Installers who fit out shops, clinics and small offices use shallow 10-inch wall cabinets with few rack units. They need many OM4 multimode links in one place. We want a passive 10-inch, 1U fibre patch panel with LC quad adapters. Fixed cords plug in behind, and patch cords are changed by hand in front without disturbing neighbours. A damaged group of ports should be replaceable. Every port arrives closed against dust, and the ports show the trade's heather violet for OM4. Use is indoors and unsealed.

We are a network hardware firm with moulding, machining, sheet metal, joining and finishing work, in house or close by. We also have suppliers of castings, extrusions, pressings, optical parts and fasteners.

| Subject | Target or limit |
|---|---|
| Volume | 3,000 a year |
| Connections | 48, LC to IEC 61754-20, paired plugs at 6.25 mm |
| Rack | M6 holes 236.5 × 31.75 mm, opening 222 mm; panel 254 mm wide, at most 43.65 mm high when finished |
| Depth, ports closed, no cords | 40 mm |
| Mass | 250 g |
| Push on a plug at mid-panel | 40 N: gives under 0.5 mm; 100 N: no lasting bend |
| Sideways knock on a port group | 50 N, no damage |
| Pull on a latched plug | 40 N |
| Optical loss | 0.3 dB a connection, through 500 matings |
| Dust closure | comes off by hand at 1 to 10 N |
| Surroundings | −20 to +60 °C |
| Fire | fixed parts that can burn: UL 94 V-0 |
| Factory cost | aim of 45 US dollars |

**Design reasoning**

All sizes are in millimetres unless a unit is given.

**What the brief comes down to**

Forty-eight connections in quads means twelve adapters. Two load paths matter: a push on a plug bends the panel between rack posts 236.5 apart, and a pull on a cord loads the port's catches and whatever holds the adapter. The optical loss depends on how well two ferrules share one axis.

**Fitting 48 ports into one unit**

1. *One row of twelve upright adapters.* Two rows of six lying down would also fit, but their ears would fill 6 × 34.7 = 208 with no gaps, and the upper cords would hang over the lower latches. The upright row, at 15 pitch, spans 11 × 15 + 9.4 = 174.4. All latches face left, seen from the front. Bodies stand 5.6 apart, and a 2.7 scoop at each mouth opens this to 8.3 for the finger.

2. *No tray.* A splice tray behind would break the 40 depth limit. The adapters alone are 29.6 long.

**A thin panel that must not give**

3. *Folded steel, 1.5 thick.* A flat sheet fails: even without cut-outs, I = 43.5 × 1.5³/12 = 12.2 mm⁴, and 40 N bends it 40 × 236.5³/(48 × 205,000 × 12.2) = 4.4. Two flanges, 11.5 deep overall, raise I to about 650 mm⁴ at a cut-out, and the same sum gives 0.08. A 2 mm sheet would add about 45 g and take the panel over 250 g. Aluminium would be lighter, but has a third of the stiffness and weaker M2 threads.

4. *Flanges 204 long.* They pass the 222 opening and leave flat ears for the rack. Round-ended reliefs, 3 wide, end each bend. The slots are 10.5 × 7, so an M6 screw has 3.0 of play inward and 1.5 outward.

5. *Punched, not blanked.* At 3,000 a year a turret punch and brake need no large die. DC01 folds easily, and grey powder coat protects it. The cut-outs are 9.8 × 26.2, which leaves room for coat round a 9.4 × 25.7 body.

**Two ferrules on one axis**

6. *A bought zirconia split sleeve.* Its 1.245 bore grips a 1.249 ferrule. It is 6.8 long, so each ferrule is held over about 3.4. It floats by 0.13 across in a 1.75 room, so moulding errors do not steer the fibres.

7. *Two identical halves.* A one-piece body cannot trap a sleeve between two lips. Splitting at the optical plane solves this, and making the halves alike means one mould runs 72,000 a year. The cost aim decides that, and also decides PBT-GF30 V0 over dearer PEI, which +60 °C does not call for. The resin is coloured heather violet.

8. *Drill the sleeve's room.* The tube must enter the plug's 3.1 nose bore, so it is 2.9 outside. Round a 1.75 bore that leaves a wall of 0.58, which I do not want to fill with glass-filled resin. The tube is moulded with a 1.4 bore, then drilled in a jig to 3.5 deep. The remaining lip keeps the sleeve in. This costs an extra operation.

9. *Draft without slop.* The port cores need half a degree, which would open a 4.69 port to 4.90 at the mouth. Five parallel lands, 0.4 wide, keep the guiding size at 4.69.

10. *Catches and overtravel.* The catches stand 9.9 from the optical plane and the floor 0.9, so there is 9.0 behind the catch. A plug that needs 8.6 can travel 0.4 further while its latch springs up. A 30° ramp presses the latch down on the way in.

**Closing the adapter without touching the optics**

11. *Ultrasonic shear weld.* Glue could creep into the sleeves. Six ribs, 0.9 wide, melt into 0.7 grooves: about 50 of groove outline × 0.75 deep = 38 mm². Gutters take the melt so the faces can seat. Two dowels with 0.04 of play stay cold, and are in at full diameter 0.5 before the ribs touch.

**Holding twelve adapters**

12. *Clip first, screws second.* A stainless clip on the rear half holds each adapter while its screws are driven. The clip alone would leave about 0.3 of rattle. Two M2 × 5 screws go through 3.0 of ear into tapped sheet, with 3.75 pitches engaged, which saves 24 nuts a panel. Each adapter can be replaced singly.

**Ninety-six dust caps**

13. *Moulded TPE.* The 2.7 bore stretches over the 2.9 sleeve tube. A hard plastic would turn small size errors into large changes of grip. The 5.8 grip stays inside the body's outline, so a capped adapter passes through its cut-out.

**Making**

| Piece | Process | What it asks of the shape |
|---|---|---|
| Plate | punch, bend, tap, powder coat | bend reliefs, coat allowance, masked threads |
| Adapter half | injection mould, drill | draft, side slides for windows and clip seat |
| Clip | progressive die, 301 strip | tabs cut free before forming, bend radius well over strip thickness |
| Cap | injection mould, a pin from each end | even wall, no undercut |
| Sleeve, M2 screw | bought | play in the tube; room for the head beside the body |

**Assembly**

1. Stand a rear half on its mouth and drop in four sleeves.
2. Lower the front half, latch side to latch side, and weld.
3. Spring on the clip from the plain side.
4. Check ferrule grip, blow the ports clean, and fit eight caps.
5. Push twelve adapters into the plate from the front until they snap.
6. Drive 24 screws to 0.15 N m at most.

**Check against the brief**

- Volume: met; the processes suit 3,000 panels a year.
- Connections: met in number and pitch, 12 × 4 = 48 at 6.25. The fit of plugs is to be tested with gauges.
- Rack: met in width and holes, 254 wide, with flanges of 204 through the 222 opening. Height is not shown: it is 43.62 with 0.06 of coat a face, which leaves 0.03 under the 43.65 limit for the error of two bends, less than a brake can be relied on to hold. With perfect bends the limit is reached at 0.075 of coat. The plate's 43.5 must come down before release, by enough to cover the tolerances of bends and coat.
- Depth: met, 29.6 + 2 × 2.9 of cap = 35.4.
- Mass: met, about 210 g, of which the plate is about 135 g.
- 40 N push: met. It gives about 0.1 at the centre, and under 0.2 if an end port puts three quarters of the load on one flange.
- 100 N push: to be tested. Along the panel, stress is 100 × 236.5/4 × 7.3/650 = 66 MPa, or about 100 MPa with that uneven share. At the reliefs it is 50 × 16.25/13.5 = 60 MPa, or 90 MPa with the uneven share. DC01 yields at 140 MPa or more, but these sums leave out how the 5.2 webs between cut-outs bend across the panel.
- 50 N knock: to be tested. At the mouth it puts 50 × 16.3/4.7/2 = 87 N on each screw, against a preload of at most 0.15/(0.2 × 0.002) = 375 N, which will relax somewhat in the plastic ears.
- 40 N pull: to be tested. With 0.7 of latch behind two 1.0-wide catches, bearing is 40/1.4 = 29 MPa. The nearer screw takes about 32 N.
- Loss and 500 matings: to be tested.
- Cap force: to be tested.
- Temperature: to be tested, mainly for cap grip and weld.
- Fire: to be tested. The adapters are of V-0 resin, but the rating must also hold at their thin walls, such as the 0.58 round the sleeves. The removable caps carry no such rating, and stay on unused ports. The buyer has still to say whether they then count as fixed; if so, they need a V-0 TPE.
- Cost: not costed. The shared half, PBT, punched plate and tapped sheet serve it; drilling works against it.

Trade-offs I accept: changing an adapter needs access from behind, its screws are not captive, and there is no strain relief or earth point.

The tight finger gap stays open: a trial with every cord plugged in must show that 8.3 lets a hand free one plug without disturbing its neighbours. If it does not, the 15 pitch must grow, for which the 204 flanges leave room.

design.py (build123d, millimetres) builds the pieces and their assembly, and ends with product, the parts list, where each made piece names the folder of its shop programs. Its other words: bodies: what moves as one, the first standing still; joins: how the copies of a body hold; joints: a tree, each at 0 in the pose drawn; holds_by: the pair that keeps a setting, or hand, or load; flexible: thin and springy; order: each copy with the way it comes from, and how far; show: about six seconds of the product at work; stands: false if it is held, hung or bolted down; mounted: what a wall, door or bench holds; comes_out: pulls right out; carries: the load of its use; yearly: how many are made in a year; spec: the ratings, loads, sizes and flows of such a product; tools: tool points with their payload.

FILE: design.py
"""10-inch 1U fibre patch panel with twelve LC quad adapters."""
from math import radians, tan

from build123d import *


# Plate
WIDTH, HEIGHT, DEPTH = 254, 43.5, 11.5  # with its coat, within the 43.65 of a 1U panel
SHEET, BEND_R, CORNER_R = 1.5, 1.2, 2.5  # the sheet is tapped M2, and leaves the clips' tabs 0.35 of play
FLANGE_L = 204  # passes the rack's opening of 222
RELIEF_W, RELIEF_DEPTH = 3, 3.8
RACK_X, RACK_Z = 236.5, 31.75  # M6 holes of a 10-inch rack, 1U
SLOT_L, SLOT_W, SLOT_INSET = 10.5, 7, 0.75  # the slots reach further inward than outward
ADAPTERS, ADAPTER_PITCH, SCREW_PITCH = 12, 15, 30.8
CUTOUT_W, CUTOUT_H = 9.8, 26.2  # LC quad footprint of 9.6 x 26.2, wider for the coat

# Pan head screw M2, JIS B 1111
HEAD_D, HEAD_H, HEAD_RIM = 3.5, 1.3, 0.6
CROSS_L, CROSS_W, CROSS_DEPTH, CROSS_ANGLE = 2.2, 0.5, 1, 55
SCREW_D, SCREW_L, THREAD_PITCH = 2, 5, 0.4  # driven to 0.15 N m at most

# Adapter half: weld face at y = 0, mouths toward -y, latch side toward -x
BODY_W, BODY_H, BODY_L, BODY_R = 9.4, 25.7, 14.8, 0.4
EAR_H, EAR_T = 34.7, 1.5
EAR_HOLE = 2.3
SCOOP_R, SCOOP_W = 3, 2.7  # room for the finger on the plug's latch

# LC port, IEC 61754-20; heights run from the fibre toward the latch, lengths from the optical plane
PORTS, PORT_PITCH, PORT_X = 4, 6.25, 1.4
PORT, NECK_W, KEY_W = 4.69, 3.45, 2.65
RAIL_TOP, CHANNEL_TOP, KEY_TOP = 3.3, 4.35, 5.3
CATCH, WINDOW_L, WINDOW_W = 9.9, 2.8, 1
RAMP_AT, RAMP_ANGLE = 10.2, 30  # leads the shoulders of the plug's latch from the keyway's roof under the catch
NOTCH_W, NOTCH_H, NOTCH_L = 5.1, 1.1, 3  # across the two corners of the mouth away from the latch
FLOOR = 0.9  # lets the plug go 0.4 past its catch, so that the latch can swing up
DRAFT, TRUE_AT = 0.5, 3  # walls and tubes have their sizes at this length
LAND_W, LAND_GAP = 0.4, 3.7  # parallel lands on the drafted walls guide the plug at the port's size up to the mouth
TUBE_D, LIP_D = 2.9, 1.4  # the tube holds the sleeve, and enters the plug's nose bore of 3.1
TUBE_END, LEAD_IN = 4, 0.2
TUBE_BORE, DRILL_POINT = 1.75, 118  # the sleeve's room is drilled, as the 0.6 wall round it is too thin for this resin to fill
FUNNEL = 0.3  # gathers the sleeve as the halves close

# Ultrasonic shear weld: each rib and dowel at z has its groove or hole at -z
RIBS = [(0.8, PORT_PITCH, 6, 0), (3.1, 14.9, 3, 90), (-3.1, -14.9, 3, 90)]  # x, z, length, angle
RIB_W, RIB_H, RIB_LEAD = 0.9, 0.9, 0.15  # as moulded
MELT, WELL, GUTTER = 0.2, 0.1, 0.3  # a rib's oversize, and the room for that melt under its tip and round its root
DOWEL_X, DOWEL_D, DOWEL_H, DOWEL_PLAY = -3.6, 1, 1.6, 0.04  # stays cold, and enters before the ribs touch

# Split sleeve for the LC ferrule of 1.249
SLEEVE_D, SLEEVE_BORE, SLEEVE_L = 1.62, 1.245, 6.8
SLEEVE_SLIT, SLEEVE_FLOAT = 0.2, 0.2

# Seat of the panel clip: a pocket above and below, and a groove that joins them
SEAT_Y, POCKET_W, POCKET_L, POCKET_DEPTH = 6.6, 7, 9, 0.2
GROOVE_W, GROOVE_DEPTH = 4.7, 0.15

# Panel clip
STRIP, CLIP_R, CLIP_PLAY, PAD_R = 0.15, 0.9, 0.1, 0.4
SNAP_PLAY = 0.25  # a pad swings back as it rides over its pocket's wall, and needs this room to drop in
TAB_W, TAB_L, TAB_GAP, TAB_ROOT, TAB_ANGLE = 3, 6.5, 0.4, 1.2, 8

# Dust cap
CAP_L, STEM_D, CONE_L = 16.8, 4.2, 2.3
GRIP_D, GRIP_L, GRIP_BORE, GRIP_R = 5.8, 1, 3, 0.3
CAP_BORE, CAP_SEAT = 2.7, 3  # stretches over the sleeve tube
WEB_AT, WEB = 8, 1
CAP_PULL = 20

ADAPTER_X = [(i - (ADAPTERS - 1) / 2) * ADAPTER_PITCH for i in range(ADAPTERS)]
PORT_Z = [(i - (PORTS - 1) / 2) * PORT_PITCH for i in range(PORTS)]
SCREW_Z = [SCREW_PITCH / 2, -SCREW_PITCH / 2]
CORE_D = SCREW_D - THREAD_PITCH
SLOT_X = RACK_X / 2 - SLOT_INSET
SCOOP_X = SCOOP_W - SCOOP_R - BODY_W / 2
TUBE_DEPTH = (SLEEVE_L + SLEEVE_FLOAT) / 2
DOWEL_DEPTH = DOWEL_H + LEAD_IN
SEAT_X, SEAT_Z = BODY_W / 2 - GROOVE_DEPTH, BODY_H / 2 - POCKET_DEPTH
BAND_W = GROOVE_W - 2 * CLIP_PLAY
PAD_W, PAD_L = POCKET_W - 2 * SNAP_PLAY, POCKET_L - 2 * CLIP_PLAY
SLOPE = tan(radians(DRAFT))


def make_plate():
    """Face at y = 0, flanges toward +y."""
    # The lower flange mirrors the upper one
    outer_r = BEND_R + SHEET
    with BuildPart() as plate:
        with BuildSketch(Plane.XZ):
            RectangleRounded(WIDTH, HEIGHT, CORNER_R)
            with GridLocations(0, HEIGHT, 1, 2):
                Rectangle(FLANGE_L + RELIEF_W, 2 * outer_r, mode=Mode.SUBTRACT)
            with GridLocations(FLANGE_L + RELIEF_W, HEIGHT, 2, 2):
                SlotOverall(2 * RELIEF_DEPTH, RELIEF_W, rotation=90, mode=Mode.SUBTRACT)
            with GridLocations(2 * SLOT_X, RACK_Z, 2, 2):
                SlotOverall(SLOT_L, SLOT_W, mode=Mode.SUBTRACT)
            with GridLocations(ADAPTER_PITCH, 0, ADAPTERS, 1):
                Rectangle(CUTOUT_W, CUTOUT_H, mode=Mode.SUBTRACT)
            with GridLocations(ADAPTER_PITCH, SCREW_PITCH, ADAPTERS, 2):
                Circle(SCREW_D / 2, mode=Mode.SUBTRACT)
        extrude(amount=-SHEET)
        with BuildSketch(Plane.YZ):
            RectangleRounded(2 * DEPTH, HEIGHT, outer_r, align=(Align.MIN, Align.CENTER))
            offset(amount=-SHEET, mode=Mode.SUBTRACT)
            Rectangle(DEPTH, HEIGHT, align=(Align.MIN, Align.CENTER), mode=Mode.INTERSECT)
            Rectangle(2 * DEPTH, HEIGHT - 2 * outer_r, mode=Mode.SUBTRACT)
        extrude(amount=FLANGE_L / 2, both=True)
        fillet(plate.edges().filter_by(Axis.Z).group_by(Axis.Y)[-1], CORNER_R)
    return plate.part


def port_room():
    """One keyed LC port about its fibre, from floor to mouth."""
    side = PORT_X + BODY_W / 2
    ramp_end = RAMP_AT + (side - CHANNEL_TOP) / tan(radians(RAMP_ANGLE))
    with BuildPart() as room:
        with BuildSketch(Plane.XZ.offset(FLOOR)):
            for low, high, width in ((-PORT / 2, PORT / 2, PORT), (PORT / 2, RAIL_TOP, NECK_W),
                                     (RAIL_TOP, CHANNEL_TOP, PORT), (CHANNEL_TOP, KEY_TOP, KEY_W)):
                with Locations((-(low + high) / 2, 0)):
                    Rectangle(high - low, width)
        extrude(amount=BODY_L - FLOOR)
        with BuildSketch():
            Polygon((-CHANNEL_TOP, -RAMP_AT), (-side, -ramp_end), (-side, -BODY_L), (-CHANNEL_TOP, -BODY_L), align=None)
        extrude(amount=PORT / 2, both=True)
        with Locations(((PORT - NOTCH_H) / 2, NOTCH_L / 2 - BODY_L)):
            Box(NOTCH_H, NOTCH_L, NOTCH_W)
        draft(room.faces().filter_by(Axis.X) + room.faces().filter_by(Axis.Z), Plane.XZ.offset(TRUE_AT), -DRAFT)

        # Guide lands on both sides, on the back and under both rails
        with BuildSketch(Plane.XZ.offset(TRUE_AT)):
            with Locations((0, PORT / 2), (0, -PORT / 2), (PORT / 2, 0)):
                Rectangle(LAND_W, LAND_W)
            with Locations((-PORT / 2, 0)):
                with GridLocations(0, LAND_GAP + LAND_W, 1, 2):
                    Rectangle(LAND_W, LAND_W)
            Rectangle(PORT, PORT, mode=Mode.SUBTRACT)
        extrude(amount=BODY_L, mode=Mode.SUBTRACT)
    return room.part


def rib_outlines(extra, side=1):
    """The ribs on the weld face, larger by extra; side -1 is where those of the other half land."""
    with BuildSketch(Plane.XZ) as ribs:
        for x, z, length, angle in RIBS:
            with Locations((x, side * z)):
                SlotOverall(length + extra, RIB_W + extra, rotation=angle)
    return ribs.sketch


def make_adapter_half(drilled=True):
    """Two of these, welded back to back, hold four sleeves. Undrilled, it is the moulding."""
    port, fibres = port_room(), [(PORT_X, z) for z in PORT_Z]
    with BuildPart() as half:
        with BuildSketch(Plane.XZ):
            RectangleRounded(BODY_W, BODY_H, BODY_R)
        extrude(amount=BODY_L)
        with BuildSketch(Plane.XZ):
            RectangleRounded(BODY_W, EAR_H, BODY_R)
            with GridLocations(0, SCREW_PITCH, 1, 2):
                Circle(EAR_HOLE / 2, mode=Mode.SUBTRACT)
        extrude(amount=EAR_T)
        with Locations([(PORT_X, 0, z) for z in PORT_Z]):
            add(port, mode=Mode.SUBTRACT)
        with Locations((SCOOP_X, -BODY_L)):
            Cylinder(SCOOP_R, BODY_H, mode=Mode.SUBTRACT)

        # Windows in the channel's roof: the shoulders of the plug's latch spring up behind their front ends
        with BuildSketch(Plane.YZ.offset(PORT_X - (RAIL_TOP + CHANNEL_TOP) / 2)):
            with Locations([(WINDOW_L / 2 - CATCH, z) for z in PORT_Z]):
                with GridLocations(0, PORT - WINDOW_W, 1, 2):
                    Rectangle(WINDOW_L, WINDOW_W)
        extrude(amount=-BODY_W / 2, mode=Mode.SUBTRACT)

        # Sleeve tubes, each with a lip that keeps the sleeve in
        with BuildSketch(Plane.XZ):
            with Locations(fibres):
                Circle(TUBE_D / 2)
        extrude(amount=TUBE_END)
        draft(half.faces(Select.LAST).filter_by(GeomType.CYLINDER), Plane.XZ.offset(TRUE_AT), DRAFT)
        with Locations([Pos(x, 0, z) * Rot(X=-90) for x, z in fibres]):
            Hole(LIP_D / 2, TUBE_END)
            if drilled:
                CounterSinkHole(TUBE_BORE / 2, TUBE_BORE / 2 + FUNNEL, TUBE_DEPTH, 90)
                with Locations((0, 0, -TUBE_DEPTH)):
                    CounterSinkHole(LIP_D / 2, TUBE_BORE / 2, LEAD_IN, DRILL_POINT)
        chamfer(half.edges().filter_by(GeomType.CIRCLE).filter_by_position(Axis.Y, -TUBE_END - LEAD_IN, -TUBE_END + LEAD_IN), LEAD_IN)

        # Clip seat
        with BuildSketch(Plane.XZ.offset(SEAT_Y)):
            with Locations((BODY_W / 2, 0)):
                Rectangle(BODY_W, BODY_H)
            RectangleRounded(2 * SEAT_X, 2 * SEAT_Z, CLIP_R, mode=Mode.SUBTRACT)
        extrude(amount=GROOVE_W / 2, both=True, mode=Mode.SUBTRACT)
        with Locations((0, -SEAT_Y)):
            with Locations((0, 0, BODY_H / 2), (0, 0, -BODY_H / 2)):
                Box(POCKET_W, POCKET_L, 2 * POCKET_DEPTH, mode=Mode.SUBTRACT)

        # Weld: ribs that stand in gutters, and their grooves
        extrude(rib_outlines(2 * GUTTER), GUTTER, mode=Mode.SUBTRACT)
        extrude(rib_outlines(0).moved(Pos(Y=-GUTTER)), -GUTTER - RIB_H)
        chamfer(half.edges().group_by(Axis.Y)[-1], RIB_LEAD)
        extrude(rib_outlines(-MELT, side=-1), RIB_H + WELL, mode=Mode.SUBTRACT)

        # Dowel and its hole
        with Locations(Pos(DOWEL_X, 0, PORT_PITCH) * Rot(X=-90)):
            Cylinder(DOWEL_D / 2, DOWEL_H, align=(Align.CENTER, Align.CENTER, Align.MIN))
        chamfer(half.edges().group_by(Axis.Y)[-1], LEAD_IN)
        with Locations(Pos(DOWEL_X, 0, -PORT_PITCH) * Rot(X=-90)):
            Hole((DOWEL_D + DOWEL_PLAY) / 2, DOWEL_DEPTH)
    return half.part


def make_clip():
    """A band with two pads; the tab of each pad points to the plate, toward -y."""
    root = PAD_L / 2 - TAB_ROOT
    with BuildPart() as clip:
        with BuildSketch(Plane.XZ):
            RectangleRounded(2 * (SEAT_X + STRIP), 2 * (SEAT_Z + STRIP), CLIP_R + STRIP)
            offset(amount=-STRIP, mode=Mode.SUBTRACT)
            split(bisect_by=Plane.YZ.offset(PAD_W / 2))
        extrude(amount=BAND_W / 2, both=True)
        with BuildSketch(Plane.XY.offset(SEAT_Z)):
            RectangleRounded(PAD_W, PAD_L, PAD_R)
            with Locations((0, root)):
                Rectangle(TAB_W + 2 * TAB_GAP, TAB_L + TAB_GAP, align=(Align.CENTER, Align.MAX), mode=Mode.SUBTRACT)
        extrude(amount=STRIP)
        with BuildSketch(Plane.YZ):
            with BuildLine():
                bend = JernArc((root, SEAT_Z + STRIP / 2), (-1, 0), CLIP_R + STRIP / 2, -TAB_ANGLE)
                PolarLine(bend @ 1, TAB_L - bend.length, direction=bend % 1)
            trace(line_width=STRIP)
        extrude(amount=TAB_W / 2, both=True)
        mirror(about=Plane.XY)
    return clip.part


def make_cap():
    """Along z from the end that goes over the sleeve tube."""
    stem_l, web_top = CAP_L - GRIP_L - CONE_L, WEB_AT + WEB
    with BuildPart() as cap:
        with BuildSketch(Plane.XZ) as section:
            Polygon((CAP_BORE / 2, 0), (STEM_D / 2 - stem_l * SLOPE, 0), (STEM_D / 2, stem_l),
                    (GRIP_D / 2, CAP_L - GRIP_L), (GRIP_D / 2, CAP_L), (GRIP_BORE / 2, CAP_L),
                    (GRIP_BORE / 2 - (CAP_L - web_top) * SLOPE, web_top), (0, web_top), (0, WEB_AT),
                    (CAP_BORE / 2 - (WEB_AT - CAP_SEAT) * SLOPE, WEB_AT), (CAP_BORE / 2, CAP_SEAT), align=None)
            fillet(section.vertices().group_by(Axis.Y)[-1], GRIP_R)
        revolve(axis=Axis.Z)
    return cap.part


def make_sleeve():
    with BuildPart() as sleeve:
        with BuildSketch():
            Circle(SLEEVE_D / 2)
            Circle(SLEEVE_BORE / 2, mode=Mode.SUBTRACT)
            Rectangle(SLEEVE_D, SLEEVE_SLIT, align=(Align.MIN, Align.CENTER), mode=Mode.SUBTRACT)
        extrude(amount=SLEEVE_L / 2, both=True)
    return sleeve.part


def make_screw():
    with BuildPart() as screw:
        with BuildSketch(Plane.XZ):
            with BuildLine():
                Polyline((0, HEAD_H), (0, -SCREW_L), (SCREW_D / 2, -SCREW_L), (SCREW_D / 2, 0), (HEAD_D / 2, 0), (HEAD_D / 2, HEAD_RIM))
                TangentArc((0, HEAD_H), (HEAD_D / 2, HEAD_RIM), tangent=(1, 0))
            make_face()
        revolve(axis=Axis.Z)
        for wing in (Plane.XZ, Plane.YZ):
            with BuildSketch(wing):
                with Locations((0, HEAD_H)):
                    Trapezoid(CROSS_L, CROSS_DEPTH, CROSS_ANGLE, rotation=180, align=(Align.CENTER, Align.MIN))
            extrude(amount=CROSS_W / 2, both=True, mode=Mode.SUBTRACT)
    return screw.part


if __name__ == "__main__":
    half, sleeve, clip, cap, screw = make_adapter_half(), make_sleeve(), make_clip(), make_cap(), make_screw()
    fronts = [Pos(x, -EAR_T, HEIGHT / 2) for x in ADAPTER_X]
    rears = [place * Rot(X=180) for place in fronts]
    assembly = Compound(children=[
        Pos(0, 0, HEIGHT / 2) * make_plate(),  # Plate-1
        *[place * half for place in fronts + rears],  # Adapter half
        *[place * Pos(PORT_X, 0, z) * Rot(X=90) * sleeve for place in fronts for z in PORT_Z],  # Sleeve
        *[place * Pos(0, SEAT_Y, 0) * clip for place in fronts],  # Panel clip
        *[place * Pos(PORT_X, -FLOOR, z) * Rot(X=90) * cap for place in fronts + rears for z in PORT_Z],  # Dust cap
        *[place * Pos(0, -EAR_T, z) * Rot(X=90) * screw for place in fronts for z in SCREW_Z],  # Screw
    ])

FRONT, REAR = [0, -1, 0], [0, 1, 0]
# A cap pulls off each mouth by hand
MOUTHS = [(x, z, way) for way, heights in ((FRONT, PORT_Z), (REAR, PORT_Z[::-1])) for x in ADAPTER_X for z in heights]
joins, order = [], [{"put": ["Plate-1"]}]
for i in range(ADAPTERS):
    front, rear, band = f"Adapter half-{i + 1}", f"Adapter half-{ADAPTERS + i + 1}", f"Panel clip-{i + 1}"
    numbers = range(PORTS * i + 1, PORTS * (i + 1) + 1)
    front_caps = [f"Dust cap-{n}" for n in numbers]
    rear_caps = [f"Dust cap-{PORTS * ADAPTERS + n}" for n in numbers]
    joins += [[front, rear, "weld"], [band, rear, "snap"]]  # an ultrasonic shear weld at six ribs
    order += [{"group": f"adapter {i + 1}", "steps": [
        {"put": [rear]},
        {"put": [f"Sleeve-{n}" for n in numbers], "from": FRONT, "travel": 10},
        {"put": [front], "from": FRONT, "travel": 10},
        {"put": [band], "from": [1, 0, 0], "travel": 12},
        {"put": front_caps, "from": FRONT, "travel": CAP_PULL},
        {"put": rear_caps, "from": REAR, "travel": CAP_PULL}]},
        {"put": [f"@adapter {i + 1}"], "from": FRONT, "travel": 40}]
order.append({"put": [f"Screw-{n + 1}" for n in range(2 * ADAPTERS)], "from": FRONT, "travel": 25})

product = {
    "name": "10-inch LC quad fibre patch panel",
    "yearly": 3000,
    "pieces": {
        "Plate": {"folder": "plate", "material": "steel DC01", "finish": "#c8c9c3 paint"},  # powder coat
        "Adapter half": {"folder": "adapter_half", "material": "PBT-GF30 V0", "finish": "#cf5c80 plastic"},
        "Panel clip": {"folder": "panel_clip", "material": "stainless spring steel 301", "finish": "stainless steel", "flexible": True},
        "Dust cap": {"folder": "dust_cap", "material": "TPE", "finish": "white plastic"},
        "Sleeve": {"bought": f"LC split alignment sleeve 1.25 x {SLEEVE_L}, zirconia", "material": "zirconia ceramic", "finish": "white ceramic", "grams": 0.03},
        "Screw": {"bought": f"pan head screw M{SCREW_D} x {SCREW_L}, cross recess, JIS B 1111", "material": "steel", "finish": "nickel",
                  "threads": [{"male": True, "d": SCREW_D, "pitch": THREAD_PITCH, "from": [0, 0, 0], "to": [0, 0, -SCREW_L]}]},
    },
    "bodies": {"panel": ["Plate-1"], **{f"cap {n + 1}": [f"Dust cap-{n + 1}"] for n in range(len(MOUTHS))}},
    "joins": joins,
    "joints": [{"name": f"pull {n + 1}", "type": "slide", "on": "panel", "moves": f"cap {n + 1}",
                "at": [x + PORT_X, way[1] * FLOOR - EAR_T, HEIGHT / 2 + z], "axis": way, "range": [0, CAP_PULL], "comes_out": True,
                "holds_by": [f"Dust cap-{n + 1}", f"Adapter half-{n // PORTS + 1}"]} for n, (x, z, way) in enumerate(MOUTHS)],
    "order": order,
    "show": [{"move": {f"pull {first + n + 1}": out for n in range(PORTS)}, "seconds": 1.5}
             for out in (CAP_PULL, 0) for first in (0, PORTS * ADAPTERS)],
    "stands": False,
    "mounted": ["Plate-1"],
    "carries": [{"on": ["Adapter half-6"], "newtons": 40, "way": FRONT}],
    "spec": {"size": [WIDTH, None, HEIGHT], "grams": 210, "watts": 0,
             # A hand's push on a plug, a knock from the side, and the rated pull on a rear plug
             "loads": [{"on": "Adapter half-6", "newtons": 100, "way": REAR},
                       {"on": "Adapter half-1", "newtons": 50, "way": [1, 0, 0]},
                       {"on": "Adapter half-18", "newtons": 40, "way": REAR}],
             "mates": [["Adapter half-1", "LC adapter"], ["Adapter half-13", "LC adapter"], ["Plate-1", "10-inch rack 1U"]],
             # The whole panel comes out forward after the rack's four M6 screws, which aren't among the pieces.
             # A single adapter is a repair: its rear cords are pulled and its clip is pressed from behind, and its screws aren't captive
             "swap": {"pull": FRONT, "grip": "Adapter half-1", "tools": True}},
}
